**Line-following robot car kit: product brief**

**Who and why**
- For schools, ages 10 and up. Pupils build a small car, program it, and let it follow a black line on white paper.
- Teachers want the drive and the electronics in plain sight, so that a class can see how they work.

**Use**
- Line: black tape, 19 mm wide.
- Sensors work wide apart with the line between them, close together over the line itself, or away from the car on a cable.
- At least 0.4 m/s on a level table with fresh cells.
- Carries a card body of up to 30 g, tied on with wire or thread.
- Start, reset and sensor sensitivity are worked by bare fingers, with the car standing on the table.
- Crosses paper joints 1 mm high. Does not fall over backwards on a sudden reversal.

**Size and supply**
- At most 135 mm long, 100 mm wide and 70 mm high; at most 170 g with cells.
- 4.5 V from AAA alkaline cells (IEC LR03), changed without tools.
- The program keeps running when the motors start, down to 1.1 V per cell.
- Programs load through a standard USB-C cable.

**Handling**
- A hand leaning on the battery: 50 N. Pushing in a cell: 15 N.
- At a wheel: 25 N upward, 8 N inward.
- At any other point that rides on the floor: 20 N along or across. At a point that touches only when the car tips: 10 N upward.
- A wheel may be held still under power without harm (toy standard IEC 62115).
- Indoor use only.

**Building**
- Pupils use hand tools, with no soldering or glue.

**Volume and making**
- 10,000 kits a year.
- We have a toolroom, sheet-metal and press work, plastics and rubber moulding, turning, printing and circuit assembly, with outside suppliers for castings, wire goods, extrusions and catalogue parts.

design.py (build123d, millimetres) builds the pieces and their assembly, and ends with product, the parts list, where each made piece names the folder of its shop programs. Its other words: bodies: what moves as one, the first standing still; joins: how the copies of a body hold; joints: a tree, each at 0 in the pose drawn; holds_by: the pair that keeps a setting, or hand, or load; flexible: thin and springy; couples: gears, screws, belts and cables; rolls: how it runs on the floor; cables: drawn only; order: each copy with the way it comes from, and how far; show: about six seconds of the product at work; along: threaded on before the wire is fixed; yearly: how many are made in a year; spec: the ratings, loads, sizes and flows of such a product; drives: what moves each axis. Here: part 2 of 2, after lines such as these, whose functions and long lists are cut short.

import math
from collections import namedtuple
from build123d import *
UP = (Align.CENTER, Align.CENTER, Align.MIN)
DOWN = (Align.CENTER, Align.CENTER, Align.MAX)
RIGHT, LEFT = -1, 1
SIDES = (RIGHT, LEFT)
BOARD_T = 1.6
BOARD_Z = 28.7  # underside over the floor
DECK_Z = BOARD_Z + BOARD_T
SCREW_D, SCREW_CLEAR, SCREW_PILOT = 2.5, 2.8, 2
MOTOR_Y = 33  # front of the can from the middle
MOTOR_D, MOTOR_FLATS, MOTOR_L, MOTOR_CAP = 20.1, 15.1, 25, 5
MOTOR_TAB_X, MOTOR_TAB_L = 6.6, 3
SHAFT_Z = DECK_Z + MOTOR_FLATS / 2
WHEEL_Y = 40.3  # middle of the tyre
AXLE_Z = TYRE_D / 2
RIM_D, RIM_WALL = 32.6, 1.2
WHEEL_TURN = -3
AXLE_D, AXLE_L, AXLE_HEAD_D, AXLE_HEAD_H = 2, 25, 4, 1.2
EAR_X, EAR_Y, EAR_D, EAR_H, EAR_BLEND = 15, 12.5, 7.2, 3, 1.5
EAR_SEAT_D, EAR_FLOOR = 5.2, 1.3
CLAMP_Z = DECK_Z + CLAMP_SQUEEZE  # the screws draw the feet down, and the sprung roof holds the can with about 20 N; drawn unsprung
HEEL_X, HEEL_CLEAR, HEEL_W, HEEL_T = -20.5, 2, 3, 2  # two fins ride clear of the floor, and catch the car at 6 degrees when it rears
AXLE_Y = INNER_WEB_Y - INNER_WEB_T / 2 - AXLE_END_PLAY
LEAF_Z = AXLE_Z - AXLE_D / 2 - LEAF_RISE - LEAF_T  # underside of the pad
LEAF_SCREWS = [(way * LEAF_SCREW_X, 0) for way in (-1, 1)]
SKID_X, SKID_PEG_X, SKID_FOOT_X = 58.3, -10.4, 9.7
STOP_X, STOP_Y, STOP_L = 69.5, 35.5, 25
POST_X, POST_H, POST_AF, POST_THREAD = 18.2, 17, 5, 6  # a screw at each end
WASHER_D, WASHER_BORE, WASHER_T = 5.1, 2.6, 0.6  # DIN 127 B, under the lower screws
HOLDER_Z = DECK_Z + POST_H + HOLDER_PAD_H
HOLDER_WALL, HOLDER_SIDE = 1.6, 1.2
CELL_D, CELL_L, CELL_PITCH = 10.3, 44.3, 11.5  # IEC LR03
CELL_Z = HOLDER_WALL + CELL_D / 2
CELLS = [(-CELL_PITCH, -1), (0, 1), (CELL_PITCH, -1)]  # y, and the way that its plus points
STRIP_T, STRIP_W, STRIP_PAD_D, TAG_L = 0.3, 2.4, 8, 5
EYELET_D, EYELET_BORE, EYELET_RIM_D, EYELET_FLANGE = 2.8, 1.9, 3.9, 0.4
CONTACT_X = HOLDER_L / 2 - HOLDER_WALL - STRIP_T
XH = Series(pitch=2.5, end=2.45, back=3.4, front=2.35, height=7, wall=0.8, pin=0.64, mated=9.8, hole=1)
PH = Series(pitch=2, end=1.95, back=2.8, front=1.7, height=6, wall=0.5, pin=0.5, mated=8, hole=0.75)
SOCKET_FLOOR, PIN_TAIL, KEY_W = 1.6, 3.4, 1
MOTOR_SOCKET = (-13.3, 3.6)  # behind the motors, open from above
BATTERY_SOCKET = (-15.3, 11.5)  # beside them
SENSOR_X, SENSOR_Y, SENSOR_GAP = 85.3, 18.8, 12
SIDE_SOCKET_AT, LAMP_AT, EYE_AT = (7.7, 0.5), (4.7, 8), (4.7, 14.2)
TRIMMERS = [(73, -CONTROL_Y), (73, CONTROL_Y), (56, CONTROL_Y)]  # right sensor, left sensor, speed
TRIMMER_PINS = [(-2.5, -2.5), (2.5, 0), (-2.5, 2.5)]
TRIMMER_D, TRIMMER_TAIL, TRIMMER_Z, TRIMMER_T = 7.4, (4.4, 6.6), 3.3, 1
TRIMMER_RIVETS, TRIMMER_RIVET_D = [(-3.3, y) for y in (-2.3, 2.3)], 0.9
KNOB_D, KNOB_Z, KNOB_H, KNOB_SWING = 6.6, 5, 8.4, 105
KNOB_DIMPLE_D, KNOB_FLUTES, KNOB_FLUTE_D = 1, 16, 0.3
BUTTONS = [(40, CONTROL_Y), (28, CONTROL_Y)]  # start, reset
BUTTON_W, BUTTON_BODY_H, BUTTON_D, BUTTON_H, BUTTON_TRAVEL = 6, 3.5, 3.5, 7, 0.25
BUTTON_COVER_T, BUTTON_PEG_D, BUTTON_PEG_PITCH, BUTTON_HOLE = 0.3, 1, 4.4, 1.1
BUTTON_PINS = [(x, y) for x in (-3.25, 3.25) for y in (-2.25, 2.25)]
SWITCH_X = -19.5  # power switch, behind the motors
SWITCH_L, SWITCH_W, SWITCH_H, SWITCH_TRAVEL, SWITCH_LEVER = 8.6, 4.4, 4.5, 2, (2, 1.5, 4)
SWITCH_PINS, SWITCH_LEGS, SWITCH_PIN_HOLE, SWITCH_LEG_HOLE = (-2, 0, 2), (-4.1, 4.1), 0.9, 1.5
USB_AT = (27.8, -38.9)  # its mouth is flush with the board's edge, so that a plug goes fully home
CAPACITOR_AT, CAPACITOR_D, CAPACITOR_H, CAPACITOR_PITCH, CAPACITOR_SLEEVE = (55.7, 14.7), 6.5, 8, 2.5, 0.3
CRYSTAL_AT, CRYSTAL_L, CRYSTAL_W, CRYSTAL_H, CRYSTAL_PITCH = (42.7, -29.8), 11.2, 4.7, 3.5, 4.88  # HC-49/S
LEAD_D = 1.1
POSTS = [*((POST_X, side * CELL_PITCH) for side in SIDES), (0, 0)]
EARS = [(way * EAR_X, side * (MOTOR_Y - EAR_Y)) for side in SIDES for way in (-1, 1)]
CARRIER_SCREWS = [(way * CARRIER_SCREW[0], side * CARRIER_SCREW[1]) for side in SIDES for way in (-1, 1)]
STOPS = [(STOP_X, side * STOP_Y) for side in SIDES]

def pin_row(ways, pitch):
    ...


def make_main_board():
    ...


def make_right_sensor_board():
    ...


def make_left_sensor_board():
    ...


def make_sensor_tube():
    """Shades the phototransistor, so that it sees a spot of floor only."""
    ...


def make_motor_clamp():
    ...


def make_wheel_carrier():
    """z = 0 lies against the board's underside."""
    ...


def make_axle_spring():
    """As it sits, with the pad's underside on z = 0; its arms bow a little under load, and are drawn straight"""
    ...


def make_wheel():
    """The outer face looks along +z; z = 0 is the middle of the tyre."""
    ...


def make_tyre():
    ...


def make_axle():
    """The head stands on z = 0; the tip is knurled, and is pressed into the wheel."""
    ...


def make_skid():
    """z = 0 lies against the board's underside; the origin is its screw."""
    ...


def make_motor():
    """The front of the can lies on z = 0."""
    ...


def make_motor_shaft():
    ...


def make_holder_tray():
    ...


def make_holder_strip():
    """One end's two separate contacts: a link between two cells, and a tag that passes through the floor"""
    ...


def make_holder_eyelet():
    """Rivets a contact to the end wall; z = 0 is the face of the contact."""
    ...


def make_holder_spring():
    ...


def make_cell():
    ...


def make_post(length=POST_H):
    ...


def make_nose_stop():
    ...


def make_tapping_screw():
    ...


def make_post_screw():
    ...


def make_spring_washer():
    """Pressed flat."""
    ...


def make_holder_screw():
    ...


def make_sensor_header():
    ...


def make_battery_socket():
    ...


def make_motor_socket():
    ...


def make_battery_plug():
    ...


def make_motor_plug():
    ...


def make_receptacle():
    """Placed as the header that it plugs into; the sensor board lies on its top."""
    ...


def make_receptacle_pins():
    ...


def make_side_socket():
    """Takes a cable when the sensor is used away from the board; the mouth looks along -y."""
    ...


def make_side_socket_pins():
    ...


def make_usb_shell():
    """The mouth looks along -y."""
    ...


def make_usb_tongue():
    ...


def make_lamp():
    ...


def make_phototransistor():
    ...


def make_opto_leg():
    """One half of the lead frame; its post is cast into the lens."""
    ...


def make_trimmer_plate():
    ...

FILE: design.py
def make_trimmer_legs():
    with BuildPart() as legs:
        with Locations(*TRIMMER_PINS):
            Box(0.3, 1.6, TRIMMER_Z, align=UP)
            Box(0.3, 0.8, PIN_TAIL, align=DOWN)
        with Locations((0, 0, TRIMMER_Z)):  # the wiper's leg carries the rotor's rivet
            Cylinder(1.8, 0.3, align=DOWN)
            Box(TRIMMER_PINS[1][0], 1.6, 0.3, align=(Align.MIN, Align.CENTER, Align.MAX))
        with Locations(*[(x, y, TRIMMER_Z) for x, y in TRIMMER_RIVETS]):  # the other two are riveted to the ends of the track
            Box(1.8, 1.2, 0.3, align=DOWN)
            Cylinder(TRIMMER_RIVET_D / 2, TRIMMER_T, align=UP)
            with Locations((0, 0, TRIMMER_T)):
                Cylinder(0.75 * TRIMMER_RIVET_D, 0.25, align=UP)
    return legs.part


def make_trimmer_knob():
    with BuildPart() as knob:
        with Locations((0, 0, KNOB_Z)):
            Cylinder(KNOB_D / 2, KNOB_H - KNOB_Z, align=UP)
            fillet(knob.edges().sort_by(Axis.Z)[-1], 0.5)
            with PolarLocations(KNOB_D / 2, KNOB_FLUTES, start_angle=180 / KNOB_FLUTES):
                Cylinder(KNOB_FLUTE_D / 2, KNOB_H - KNOB_Z, align=UP, mode=Mode.SUBTRACT)
            Cylinder(KNOB_D / 2 - 0.5, KNOB_Z - TRIMMER_Z - TRIMMER_T, align=DOWN)  # rotor
            Cylinder(1, KNOB_Z - TRIMMER_Z - 0.1, align=DOWN)
        with Locations((0, 0, KNOB_H)):  # pointer
            Box(KNOB_D / 2, 0.5, 0.2, align=(Align.MIN, Align.CENTER, Align.MAX), mode=Mode.SUBTRACT)
            Hole(KNOB_DIMPLE_D / 2, depth=0.3)
    return knob.part


def make_button_body():
    with BuildPart() as body:
        Box(BUTTON_W, BUTTON_W, BUTTON_BODY_H - BUTTON_COVER_T, align=UP)
        with Locations((0, 0, BUTTON_BODY_H - BUTTON_COVER_T)):
            with GridLocations(BUTTON_PEG_PITCH, BUTTON_PEG_PITCH, 2, 2):  # the pegs that rivet the cover on
                Cylinder(BUTTON_PEG_D / 2, 0.7, align=UP)
            Cylinder(BUTTON_D / 2 + 0.1, 1, align=DOWN, mode=Mode.SUBTRACT)
    return body.part


def make_button_frame():
    with BuildPart() as frame:
        with BuildSketch(Plane.XY.offset(BUTTON_BODY_H)):
            Rectangle(BUTTON_W, BUTTON_W)
            Circle(BUTTON_D / 2 + 0.1, mode=Mode.SUBTRACT)
            with GridLocations(BUTTON_PEG_PITCH, BUTTON_PEG_PITCH, 2, 2):
                Circle(BUTTON_PEG_D / 2, mode=Mode.SUBTRACT)
        extrude(amount=-BUTTON_COVER_T)
        with Locations(*[(x, y, 1.3) for x, y in BUTTON_PINS]):
            Box(0.5, 0.7, 1.3 + PIN_TAIL, align=DOWN)
    return frame.part


def make_button_stem():
    with BuildPart() as stem:
        with Locations((0, 0, BUTTON_H)):
            Cone(BUTTON_D / 2, BUTTON_D / 2 - 0.15, BUTTON_H - BUTTON_BODY_H + 0.8, align=DOWN)
        fillet(stem.edges().sort_by(Axis.Z)[-1], 0.25)
    return stem.part


def make_reset_stem():
    return make_button_stem()


def make_switch_body():
    with BuildPart() as body:
        Box(SWITCH_L - 0.4, SWITCH_W - 0.4, SWITCH_H, align=UP)  # base
        with Locations((0, 0, SWITCH_H)):
            Box(SWITCH_L, SWITCH_W, SWITCH_H - 0.8, align=DOWN)  # steel frame
        with Locations((0, 0, SWITCH_H)):
            Box(SWITCH_LEVER[0] + SWITCH_TRAVEL + 0.2, SWITCH_LEVER[1] + 0.2, 1, align=DOWN, mode=Mode.SUBTRACT)
        with Locations(*[(x, 0) for x in SWITCH_PINS]):
            Box(0.6, 0.4, 3.2, align=DOWN)
        with Locations(*[(x, 0, 1) for x in SWITCH_LEGS]):
            Box(0.3, 1.1, 4, align=DOWN)
    return body.part


def make_switch_lever():
    with BuildPart() as lever:
        with Locations((-SWITCH_TRAVEL / 2, 0, SWITCH_H - 0.95)):
            Box(SWITCH_LEVER[0], SWITCH_LEVER[1], SWITCH_LEVER[2] + 0.95, align=UP)
    return lever.part


def make_capacitor():
    with BuildPart() as can:
        Cylinder(CAPACITOR_D / 2 - CAPACITOR_SLEEVE, CAPACITOR_H - CAPACITOR_SLEEVE, align=UP)
        with GridLocations(CAPACITOR_PITCH, 0, 2, 1):
            Cylinder(0.25, BOARD_T + 1, align=DOWN)
    return can.part


def make_capacitor_sleeve():
    with BuildPart() as sleeve:
        Cylinder(CAPACITOR_D / 2, CAPACITOR_H, align=UP)
        fillet(sleeve.edges().sort_by(Axis.Z)[-1], CAPACITOR_SLEEVE)
        with Locations((0, 0, 1.6)):  # the bead that holds the bung
            Torus(CAPACITOR_D / 2 + 0.6, 0.75, mode=Mode.SUBTRACT)
        Cylinder(CAPACITOR_D / 2 - CAPACITOR_SLEEVE, CAPACITOR_H - CAPACITOR_SLEEVE, align=UP, mode=Mode.SUBTRACT)
        Hole(2)
    return sleeve.part


def make_crystal():
    with BuildPart() as crystal:
        for inset, height in ((0, 0.6), (0.5, CRYSTAL_H)):  # welded flange, can
            with BuildSketch():
                SlotOverall(CRYSTAL_L - 2 * inset, CRYSTAL_W - 2 * inset)
            extrude(amount=height)
        fillet(crystal.faces().sort_by(Axis.Z)[-1].edges(), 0.4)
        with GridLocations(CRYSTAL_PITCH, 0, 2, 1):
            Cylinder(0.22, BOARD_T + 1, align=DOWN)
    return crystal.part


# ---------------------------------------------------------------- places

def on_deck(x, y, angle=0):
    return Location((x, y, DECK_Z), (0, 0, angle))


def under_deck(x, y):
    return Location((x, y, BOARD_Z), (180, 0, 0))


def on_flank(side, z):
    """Under the front of that side's motor, with y pointing inward."""
    return Location((0, side * MOTOR_Y, z), (0, 0, 90 + side * 90))


def outward(side, y, z, angle=0):
    """z points out of that flank."""
    return Location((0, side * y, z), (0, 0, 90 + side * 90)) * Rotation(90, 0, angle)


def on_sensor(side, at=(0, 0), angle=0, z=BOARD_T):
    """On a sensor board, whose parts hang down from it."""
    return Location((SENSOR_X, side * SENSOR_Y, DECK_Z + SENSOR_GAP + BOARD_T), (180, 0, 0)) * Location((at[0], -side * at[1], z), (0, 0, angle))


def in_holder(x, y, way):
    """On a cell's axis, with z pointing that way along it."""
    return Location((POST_X + x, y, HOLDER_Z + CELL_Z), (0, way * 90, 0))


if __name__ == "__main__":
    clamp, wheel, tyre, axle = make_motor_clamp(), make_wheel(), make_tyre(), make_axle()
    motor, shaft, screw, leg = make_motor(), make_motor_shaft(), make_tapping_screw(), make_opto_leg()
    cell, spring, eyelet, strip = make_cell(), make_holder_spring(), make_holder_eyelet(), make_holder_strip()
    headers = [on_deck(SENSOR_X, side * SENSOR_Y, -90) for side in SIDES]
    side_sockets = [on_sensor(side, SIDE_SOCKET_AT, 90 + side * 90) for side in SIDES]
    motor_sockets = [on_deck(MOTOR_SOCKET[0], side * MOTOR_SOCKET[1], -90) for side in SIDES]
    battery_socket = on_deck(*BATTERY_SOCKET, -90)
    assembly = Compound(children=[
        Location((0, 0, BOARD_Z)) * make_main_board(),  # Main board-1
        Location((0, 0, BOARD_Z)) * make_wheel_carrier(),  # Wheel carrier-1
        Location((0, 0, LEAF_Z)) * make_axle_spring(),  # Axle spring-1
        *[outward(side, WHEEL_Y, AXLE_Z, WHEEL_TURN) * wheel for side in SIDES],  # Wheel
        *[outward(side, WHEEL_Y, AXLE_Z) * tyre for side in SIDES],  # Tyre
        *[outward(-side, -AXLE_Y, AXLE_Z) * axle for side in SIDES],  # Axle
        *[outward(side, MOTOR_Y, SHAFT_Z) * motor for side in SIDES],  # Motor
        *[outward(side, MOTOR_Y, SHAFT_Z) * shaft for side in SIDES],  # Motor shaft
        *[on_flank(side, CLAMP_Z) * clamp for side in SIDES],  # Motor clamp
        Location((SKID_X, 0, BOARD_Z)) * make_skid(),  # Skid-1
        *[Location((x, y, BOARD_Z - STOP_L)) * make_nose_stop() for x, y in STOPS],  # Nose stop
        *[on_deck(x, y, 20) * screw for x, y in [*CARRIER_SCREWS, (SKID_X, 0)]],  # Tapping screw
        *[Location((x, y, CLAMP_Z + EAR_FLOOR)) * screw for x, y in EARS],  # Tapping screw
        *[Location((x, y, LEAF_Z), (180, 0, 0)) * screw for x, y in LEAF_SCREWS],  # Tapping screw
        *[on_deck(x, y, 10) * make_post() for x, y in POSTS],  # Post
        *[under_deck(x, y) * make_spring_washer() for x, y in POSTS],  # Spring washer
        *[under_deck(x, y) * Pos(Z=WASHER_T) * make_post_screw() for x, y in POSTS],  # Post screw
        *[on_deck(x, y) * make_post_screw() for x, y in STOPS],  # Post screw
        Location((POST_X, 0, HOLDER_Z)) * make_holder_tray(),  # Holder tray-1
        *[Location((POST_X, 0, HOLDER_Z), (0, 0, angle)) * strip for angle in (0, 180)],  # Holder strip
        *[in_holder(way * CONTACT_X, y, way) * eyelet for y, _ in CELLS for way in (-1, 1)],  # Holder eyelet
        *[in_holder(-way * CONTACT_X, y, way) * spring for y, way in CELLS],  # Holder spring
        *[Location((x, y, HOLDER_Z + HOLDER_WALL)) * make_holder_screw() for x, y in POSTS],  # Holder screw
        *[in_holder(way * (CONTACT_X - EYELET_FLANGE - CELL_L), y, way) * cell for y, way in CELLS],  # Cell
        battery_socket * make_battery_socket(),  # Battery socket-1
        battery_socket * make_battery_plug(),  # Battery plug-1
        *[place * make_motor_socket() for place in motor_sockets],  # Motor socket
        *[place * make_motor_plug() for place in motor_sockets],  # Motor plug
        on_deck(*USB_AT) * make_usb_shell(),  # USB socket-1
        on_deck(*USB_AT) * make_usb_tongue(),  # USB tongue-1
        on_deck(*CAPACITOR_AT) * make_capacitor(),  # Capacitor-1
        on_deck(*CAPACITOR_AT) * make_capacitor_sleeve(),  # Capacitor sleeve-1
        on_deck(*CRYSTAL_AT, 90) * make_crystal(),  # Crystal-1
        on_deck(SWITCH_X, 0, -90) * make_switch_body(),  # Power switch-1
        on_deck(SWITCH_X, 0, -90) * make_switch_lever(),  # Power lever-1
        *[on_deck(*at) * make_button_body() for at in BUTTONS],  # Button body
        *[on_deck(*at) * make_button_frame() for at in BUTTONS],  # Button frame
        on_deck(*BUTTONS[0]) * make_button_stem(),  # Button stem-1
        on_deck(*BUTTONS[1]) * make_reset_stem(),  # Reset stem-1
        *[on_deck(*at) * make_trimmer_plate() for at in TRIMMERS],  # Trimmer
        *[on_deck(*at) * make_trimmer_legs() for at in TRIMMERS],  # Trimmer legs
        *[on_deck(*at) * make_trimmer_knob() for at in TRIMMERS],  # Trimmer knob
        *[place * make_sensor_header() for place in headers],  # Sensor header
        on_sensor(RIGHT, z=0) * make_right_sensor_board(),  # Right sensor board-1
        on_sensor(LEFT, z=0) * make_left_sensor_board(),  # Left sensor board-1
        *[place * make_receptacle() for place in headers],  # Receptacle
        *[place * make_receptacle_pins() for place in headers],  # Receptacle pins
        *[place * make_side_socket() for place in side_sockets],  # Side socket
        *[place * make_side_socket_pins() for place in side_sockets],  # Side socket pins
        *[on_sensor(side, LAMP_AT) * make_lamp() for side in SIDES],  # LED
        *[on_sensor(side, LAMP_AT, angle) * leg for side in SIDES for angle in (0, 180)],  # LED leg
        *[on_sensor(side, EYE_AT) * make_phototransistor() for side in SIDES],  # Phototransistor
        *[on_sensor(side, EYE_AT, angle) * leg for side in SIDES for angle in (0, 180)],  # Phototransistor leg
        *[on_sensor(side, EYE_AT) * make_sensor_tube() for side in SIDES],  # Sensor tube
    ])


# ---------------------------------------------------------------- product

def copies(name, count):
    return [f"{name}-{k + 1}" for k in range(count)]


def unit(name, **parts):
    """The parts of one bought unit: piece = (material, finish, grams)."""
    return {piece.replace("_", " "): {"bought": name, "material": material, "finish": finish, "grams": grams, "flexible": material == "spring steel"} for piece, (material, finish, grams) in parts.items()}


def sensor_parts(k):
    """What is soldered to sensor board k: each body, then its leads."""
    return [*([f"{part}-{k}", f"{part} leg-{2 * k - 1}", f"{part} leg-{2 * k}"] for part in ("LED", "Phototransistor")),
            *([f"{part}-{k}", f"{part} pins-{k}"] for part in ("Side socket", "Receptacle"))]


def lead(finish, *points):
    return {"d": LEAD_D, "finish": finish, "through": [["chassis", list(at), list(way)] for at, way in points]}


def motor_leads(side):
    """From the two terminals back between the clamps, and down into that motor's plug."""
    tab_y, tab_z = side * (MOTOR_Y - MOTOR_L - MOTOR_TAB_L + 0.4), SHAFT_Z + 1
    x, z = MOTOR_SOCKET[0], DECK_Z + PH.mated
    near, far = (side * (MOTOR_SOCKET[1] + y) for y in pin_row(2, PH.pitch))
    return [lead("red pvc", ((MOTOR_TAB_X, tab_y, tab_z), ABOVE), ((MOTOR_TAB_X - 6, far, z + 6.5), BACK), ((x + 6, far, z + 6.5), BACK), ((x, far, z + 0.5), BELOW), ((x, far, z), BELOW)),
            lead("blue pvc", ((-MOTOR_TAB_X, tab_y, tab_z), ABOVE), (((x - MOTOR_TAB_X) / 2, (tab_y + near) / 2, z + 4.2), (-1, -side * 0.4, 0)), ((x, near, z + 0.4), BELOW), ((x, near, z), BELOW))]


def battery_lead(finish, way, *under_holder):
    """From a tag along the holder's underside, and down into the battery plug."""
    x, y, z = BATTERY_SOCKET[0], BATTERY_SOCKET[1] + way * XH.pitch / 2, DECK_Z + XH.mated
    return lead(finish, *under_holder, ((x + 6.5, y, TAG_Z), BACK), ((x, y, z + 0.8), BELOW), ((x, y, z), BELOW))


NAMES = ("right", "left")
TRIMMER_NAMES = ("right sensitivity", "left sensitivity", "speed")
BUTTON_NAMES, BUTTON_STEMS = ("start button", "reset button"), ("Button stem-1", "Reset stem-1")
SENSOR_BOARDS = ("Right sensor board-1", "Left sensor board-1")
TAG_X, TAG_Z = CONTACT_X - TAG_L + 1.5, HOLDER_Z - STRIP_T - LEAD_D / 2
ABOVE, BELOW, BACK = [0, 0, 1], [0, 0, -1], [-1, 0, 0]

product = {
    "name": "Line-following robot car",
    "yearly": 10000,
    "pieces": {
        "Main board": {"folder": "main_board", "material": "FR4", "finish": "#0a6cb4 plastic"},
        "Right sensor board": {"folder": "right_sensor_board", "material": "FR4", "finish": "#0a6cb4 plastic"},
        "Left sensor board": {"folder": "left_sensor_board", "material": "FR4", "finish": "#0a6cb4 plastic"},
        "Sensor tube": {"folder": "sensor_tube", "material": "silicone", "finish": "black rubber"},
        "Motor clamp": {"folder": "motor_clamp", "material": "ABS", "finish": "#2c2d30 plastic"},
        "Wheel carrier": {"folder": "wheel_carrier", "material": "acetal (POM)", "finish": "black plastic"},
        "Axle spring": {"folder": "axle_spring", "material": "phosphor bronze", "finish": "bronze", "flexible": True},
        "Skid": {"folder": "skid", "material": "acetal (POM)", "finish": "black plastic"},
        "Wheel": {"folder": "wheel", "material": "PP", "finish": "#55575c plastic"},
        "Tyre": {"folder": "tyre", "material": "silicone", "finish": "#dde3e8 rubber"},
        "Axle": {"folder": "axle", "material": "cold-heading steel C10C", "finish": "nickel"},
        "Tapping screw": {"bought": "TAPPING 2.5x10", "finish": "nickel"},
        "Post screw": {"bought": "ISO7045 M2.5x6", "finish": "nickel"},
        "Spring washer": {"bought": "spring lock washer M2.5, DIN 127 B, 2.6 x 5.1 x 0.6", "material": "spring steel", "finish": "nickel", "grams": 0.07},
        "Holder screw": {"bought": "ISO10642 M2.5x8", "finish": "nickel"},  # tightened to 0.1 N m, which puts 13 MPa on the tray's pad; a locking patch holds its thread
        "Post": {"bought": "hexagon standoff M2.5 x 17, female-female, 5 across flats, brass", "material": "brass", "finish": "brass", "grams": 2.6,
                 "threads": [{"male": False, "d": SCREW_D, "pitch": 0.45, "from": [0, 0, z], "to": [0, 0, z + way * POST_THREAD]} for z, way in ((0, 1), (POST_H, -1))]},
        "Nose stop": {"bought": "hexagon standoff M2.5 x 25, female-female, 5 across flats, polyamide", "material": "PA66", "finish": "black plastic", "grams": 0.6,
                      "threads": [{"male": False, "d": SCREW_D, "pitch": 0.45, "from": [0, 0, z], "to": [0, 0, z + way * POST_THREAD]} for z, way in ((0, 1), (STOP_L, -1))]},
        "Cell": {"bought": "CELL AAA", "finish": "#e6e6ec paint", "grams": 11.3},
        **unit("small brushed DC motor 130, 6 V, 12500 rpm", Motor=("steel", "zinc steel", 16.6), Motor_shaft=("steel", "steel", 0.27)),
        **unit("battery holder for three AAA cells, riveted contacts, 4.5 V", Holder_tray=("PP", "#3a3b3f plastic", 5.5), Holder_strip=("steel", "nickel", 0.4),
               Holder_eyelet=("brass", "brass", 0.1), Holder_spring=("spring steel", "nickel", 0.15)),
        **unit("JST B2B-XH-A header, 2 pins, 3 A", Battery_socket=("PA66", "white plastic", 0.25)),
        **unit("JST XHP-2 plug with crimp contacts, 3 A", Battery_plug=("PA66", "white plastic", 0.25)),
        **unit("JST B2B-PH-K header, 2 pins, 2 A", Motor_socket=("PA66", "white plastic", 0.12)),
        **unit("JST PHR-2 plug with crimp contacts, 2 A", Motor_plug=("PA66", "white plastic", 0.15)),
        **unit("JST B3B-XH-A header, 3 pins, 3 A", Sensor_header=("PA66", "#eeebe4 plastic", 0.35)),
        **unit("JST 03JQ-BT board-to-board receptacle, 3 pins, 3 A", Receptacle=("PA66", "#eeebe4 plastic", 0.45), Receptacle_pins=("brass", "tin", 0.1)),
        **unit("JST S3B-XH-A-1 side-entry header, 3 pins, 3 A", Side_socket=("PA66", "#eeebe4 plastic", 0.3), Side_socket_pins=("brass", "tin", 0.15)),
        **unit("USB-C receptacle, 16 pins, 5 V", USB_socket=("stainless steel", "nickel", 0.45), USB_tongue=("LCP", "black plastic", 0.15)),
        **unit("slide switch SPDT, 8.6 x 4.4, 2 mm travel, lever 4", Power_switch=("steel", "nickel", 0.37), Power_lever=("POM", "black plastic", 0.04)),
        **unit("tactile push switch 6 mm with a coloured stem, 7 high, 12 V 50 mA", Button_body=("PA66", "black plastic", 0.15), Button_frame=("steel", "tin", 0.1),
               Button_stem=("POM", "#d63a55 plastic", 0.06), Reset_stem=("POM", "#2a82b8 plastic", 0.06)),
        **unit("trimmer potentiometer 6 mm with knob, 50k, 0.1 W", Trimmer=("ceramic", "#f2eee6 plastic", 0.17), Trimmer_legs=("steel", "tin", 0.08), Trimmer_knob=("PA66", "#ecebe6 plastic", 0.15)),
        **unit("electrolytic capacitor 220 uF 10 V, 6.3 x 8", Capacitor=("aluminium", "aluminium", 0.38), Capacitor_sleeve=("PVC", "black plastic", 0.06)),
        **unit("quartz crystal 12 MHz, HC-49/S", Crystal=("steel", "nickel", 0.5)),
        **unit("red LED 3 mm, clear lens, 2000 mcd, 30 degrees, 20 mA", LED=("epoxy", "clear", 0.06), LED_leg=("steel", "tin", 0.01)),
        **unit("phototransistor 3 mm, flangeless, visible light, 200 uA at 100 lx", Phototransistor=("epoxy", "clear", 0.05), Phototransistor_leg=("steel", "tin", 0.01)),
    },
    "bodies": {
        "chassis": ["Main board-1"],
        **{f"{name} wheel": [f"Wheel-{k}", f"Tyre-{k}", f"Axle-{k}"] for k, name in enumerate(NAMES, 1)},
        **{f"{name} rotor": [f"Motor shaft-{k}"] for k, name in enumerate(NAMES, 1)},
        **{name: [f"Trimmer knob-{k}"] for k, name in enumerate(TRIMMER_NAMES, 1)},
        **{name: [stem] for name, stem in zip(BUTTON_NAMES, BUTTON_STEMS)},
        "power": ["Power lever-1"],
    },
    "joins": [
        *[[f"{a}-{k}", f"{b}-{k}", "press"] for k in (1, 2) for a, b in (("Axle", "Wheel"), ("Tyre", "Wheel"), ("Sensor tube", "Phototransistor"), ("Receptacle", "Sensor header"), ("Motor plug", "Motor socket"))],
        *[[f"{part} pins-{k}", f"{part}-{k}", "press"] for k in (1, 2) for part in ("Receptacle", "Side socket")],
        ["USB socket-1", "USB tongue-1", "crimp"],
        ["Battery plug-1", "Battery socket-1", "press"],
        ["Cell-1", "Holder tray-1", "snap"], ["Cell-3", "Holder tray-1", "snap"], ["Cell-2", "Holder tray-1", "rests"],
        *[[part, "Main board-1", "solder"] for part in ["Battery socket-1", "USB socket-1", "Power switch-1", "Capacitor-1", "Crystal-1", *copies("Motor socket", 2), *copies("Sensor header", 2), *copies("Button frame", 2), *copies("Trimmer legs", 3)]],
        *[[metal, board, "solder"] for k, board in enumerate(SENSOR_BOARDS, 1) for _, *leads in sensor_parts(k) for metal in leads],
    ],
    "joints": [
        *[{"name": f"{name} wheel", "type": "hinge", "on": "chassis", "moves": f"{name} wheel", "at": [0, side * MOTOR_Y, AXLE_Z], "axis": [0, 1, 0]} for name, side in zip(NAMES, SIDES)],
        *[{"name": f"{name} rotor", "type": "hinge", "on": "chassis", "moves": f"{name} rotor", "at": [0, side * MOTOR_Y, SHAFT_Z], "axis": [0, 1, 0]} for name, side in zip(NAMES, SIDES)],
        *[{"name": name, "type": "hinge", "on": "chassis", "moves": name, "at": [*at, DECK_Z + TRIMMER_Z + TRIMMER_T / 2], "axis": ABOVE, "range": [-KNOB_SWING, KNOB_SWING], "holds_by": [f"Trimmer knob-{k}", f"Trimmer-{k}"]}
          for k, (name, at) in enumerate(zip(TRIMMER_NAMES, TRIMMERS), 1)],
        *[{"name": name, "type": "slide", "on": "chassis", "moves": name, "at": [*at, DECK_Z + BUTTON_H], "axis": BELOW, "range": [0, BUTTON_TRAVEL]} for name, at in zip(BUTTON_NAMES, BUTTONS)],
        {"name": "power", "type": "slide", "on": "chassis", "moves": "power", "at": [SWITCH_X, 0, DECK_Z + SWITCH_H], "axis": [0, -1, 0], "range": [0, SWITCH_TRAVEL]},  # 0 is on
    ],
    "couples": [{"follows": f"{name} rotor", "drive": f"{name} wheel", "between": [f"Motor shaft-{k}", f"Tyre-{k}"], "friction": True} for k, name in enumerate(NAMES, 1)],
    # The motor has 6 ohms and 4 mN m per A. Its own idling takes 0.4 mN m, and the tyre's pressure 0.17 more. Through 18.5 to 1 that leaves
    # 6 mN m at 0.22 A and 0.5 m/s; on the level it takes 0.16 A. At 21 mN m and 0.43 A the shaft slips on the tread (friction 0.8); the tyre slips on the floor at 7.
    "drives": [{"joint": f"{name} wheel", "by": [f"Motor-{k}", f"Motor shaft-{k}"], "rated": 0.006, "peak": 0.021, "speed": 1500, "brake": False} for k, name in enumerate(NAMES, 1)],
    "rolls": {"along": [1, 0, 0], "wheels": [[f"{name} wheel", f"Tyre-{k}"] for k, name in enumerate(NAMES, 1)]},
    # Rails: VBAT 4.5 V from the three cells, behind 1.1 ohms; 0.4 A running and 0.9 A as both motors start, by the battery leads to J1 and through the resettable fuse F1.
    #   VM: VBAT through Q1 and Q2, which the power switch turns on and off and which block reversed cells. It feeds the bridges U2 and U3 (0.8 A steady, 1.5 A peak).
    #     It is 4.1 V running on new cells, and sinks to 2.5 V at a start on cells that are spent to 1.1 V.
    #   VCC 5 V, 60 mA: from VM through the step-up converter U4, which runs down to 2 V, or 4.7 V from USB through D2. It feeds the controller U1, which needs 3.06 V, and both sensor boards.
    # Right motor: U2, resettable fuse F2, socket J3, red and blue lead. Left motor: U3, F3, J4, red and blue lead. Leads are AWG 26.
    #   F2 and F3 hold 0.25 A. Each lies under its motor's can inside the clamp; warmed there to 55 C it opens at 0.37 A or less, and a blocked motor takes 0.43 A.
    # Right sensor: header J5 to ADC6. Left sensor: header J6 to ADC7. Both headers, receptacles and side sockets have VCC on pin 1, the signal on 2 and ground on 3.
    # Speed trimmer: ADC0. Start button: PD7. There are no brakes or encoders.
    "cables": [  # motors and holder come with their leads soldered on and their plugs crimped
        *motor_leads(RIGHT), *motor_leads(LEFT),
        battery_lead("red pvc", 1, ((POST_X - TAG_X, CELL_PITCH + 0.6, TAG_Z), BACK)),
        battery_lead("black pvc", -1, ((POST_X + TAG_X, -CELL_PITCH, TAG_Z), (-1, 0.6, 0)), ((POST_X - 6, 4, TAG_Z), (-1, 0.5, 0))),
    ],
    "order": [  # the boards come with their surface-mounted parts on
        {"put": ["Main board-1"]},
        {"put": ["USB socket-1", "USB tongue-1"], "from": ABOVE, "travel": 15},
        {"put": ["Crystal-1"], "from": ABOVE, "travel": 15},
        {"put": ["Capacitor-1", "Capacitor sleeve-1"], "from": ABOVE, "travel": 15},
        {"put": ["Power switch-1", "Power lever-1"], "from": ABOVE, "travel": 15},
        *[{"put": [f"Button body-{k}", f"Button frame-{k}", stem], "from": ABOVE, "travel": 15} for k, stem in enumerate(BUTTON_STEMS, 1)],
        *[{"put": [f"{part}-{k}" for part in ("Trimmer", "Trimmer legs", "Trimmer knob")], "from": ABOVE, "travel": 15} for k in (1, 2, 3)],
        {"put": copies("Sensor header", 2), "from": ABOVE, "travel": 15},
        {"put": ["Battery socket-1", *copies("Motor socket", 2)], "from": ABOVE, "travel": 15},
        {"group": "wheel set", "steps": [
            {"put": ["Wheel carrier-1"]},
            *[step for k, side in enumerate(SIDES, 1) for step in (
                {"put": [f"Axle-{k}"], "path": [[0, -side * (AXLE_L + 1), 0], [0, 0, -25]]},
                {"put": [f"Wheel-{k}"], "from": [0, side, 0], "travel": 15},
                {"put": [f"Tyre-{k}"], "from": [0, side, 0], "travel": 15})]]},
        {"put": ["@wheel set"], "from": BELOW, "travel": 30},
        {"put": copies("Tapping screw", 4), "from": ABOVE, "travel": 20},
        *[step for k in (1, 2) for step in (  # the wheels still hang low in their slots, so that each motor stands flat while its clamp comes down
            {"put": [f"Motor-{k}", f"Motor shaft-{k}"], "from": ABOVE, "travel": 25},
            {"put": [f"Motor clamp-{k}"], "from": ABOVE, "travel": 25},
            {"put": [f"Tapping screw-{2 * k + 4}", f"Tapping screw-{2 * k + 5}"], "from": ABOVE, "travel": 25})],
        {"put": copies("Motor plug", 2), "from": ABOVE, "travel": 15},
        {"put": ["Skid-1"], "from": BELOW, "travel": 15},
        {"put": ["Tapping screw-5"], "from": ABOVE, "travel": 20},
        {"put": copies("Nose stop", 2), "from": BELOW, "travel": 30},
        {"put": ["Post screw-4", "Post screw-5"], "from": ABOVE, "travel": 20},
        {"put": copies("Post", 3), "from": ABOVE, "travel": 25},
        {"put": copies("Spring washer", 3), "from": BELOW, "travel": 25},
        {"put": copies("Post screw", 3), "from": BELOW, "travel": 25},
        {"put": ["Axle spring-1"], "from": BELOW, "travel": 20},
        {"put": ["Tapping screw-10", "Tapping screw-11"], "from": BELOW, "travel": 20},
        {"put": ["Holder tray-1", *copies("Holder strip", 2), *copies("Holder eyelet", 6), *copies("Holder spring", 3)], "from": ABOVE, "travel": 20},
        {"put": copies("Holder screw", 3), "from": ABOVE, "travel": 25},
        {"put": ["Battery plug-1"], "from": ABOVE, "travel": 15},
        *[step for k, (name, board) in enumerate(zip(NAMES, SENSOR_BOARDS), 1) for step in (
            {"group": f"{name} sensor", "steps": [
                {"put": [board]},
                *[{"put": part, "from": BELOW, "travel": 20} for part in sensor_parts(k)],
                {"put": [f"Sensor tube-{k}"], "from": BELOW, "travel": 20}]},
            {"put": [f"@{name} sensor"], "from": ABOVE, "travel": 30})],
        *[{"put": [f"Cell-{k}"], "path": [[0, -side * 1.8, 3], [0, 0, 20]]} for k, side in ((1, RIGHT), (3, LEFT))],
        {"put": ["Cell-2"], "from": ABOVE, "travel": 20},
    ],
    "show": [
        {"move": {"speed": 70, "right sensitivity": 40, "left sensitivity": -40}, "seconds": 0.8},
        {"move": {"start button": BUTTON_TRAVEL}, "seconds": 0.2},
        {"move": {"start button": 0}, "light": True, "seconds": 0.2},
        {"move": {"roll": 300}, "seconds": 4, "steady": True},
        {"move": {"power": SWITCH_TRAVEL}, "light": False, "seconds": 0.5},
    ],
    "spec": {
        "grams": 153, "volts": 4.5,
        "loads": [  # a hand that leans on the car, a cell being pushed in, and knocks at the skid, at a heel, at a nose stop and at a wheel
            {"on": "Holder tray-1", "newtons": 50, "way": BELOW, "at": [POST_X, 0, HOLDER_Z + HOLDER_WALL]},
            *[{"on": "Holder tray-1", "newtons": 15, "way": BELOW, "at": [POST_X + way * CONTACT_X, 0, HOLDER_Z + HOLDER_WALL]} for way in (-1, 1)],
            {"on": "Wheel carrier-1", "newtons": 10, "way": ABOVE, "at": [HEEL_X, MOTOR_Y - EAR_Y, HEEL_CLEAR]},
            {"on": "Nose stop-1", "newtons": 10, "way": ABOVE, "at": [*STOPS[0], BOARD_Z - STOP_L]},
            *[{"on": "Skid-1", "newtons": 20, "way": way, "at": [SKID_X + SKID_FOOT_X, 0, 0]} for way in ([-1, 0, 0], [1, 0, 0], [0, 1, 0])],
            {"on": "Wheel-1", "newtons": 25, "way": ABOVE, "at": [0, -WHEEL_Y, AXLE_Z - RIM_D / 2]},
            {"on": "Wheel-1", "newtons": 8, "way": [0, 1, 0], "at": [0, -WHEEL_Y, AXLE_Z - RIM_D / 2]},
        ],
    },
}
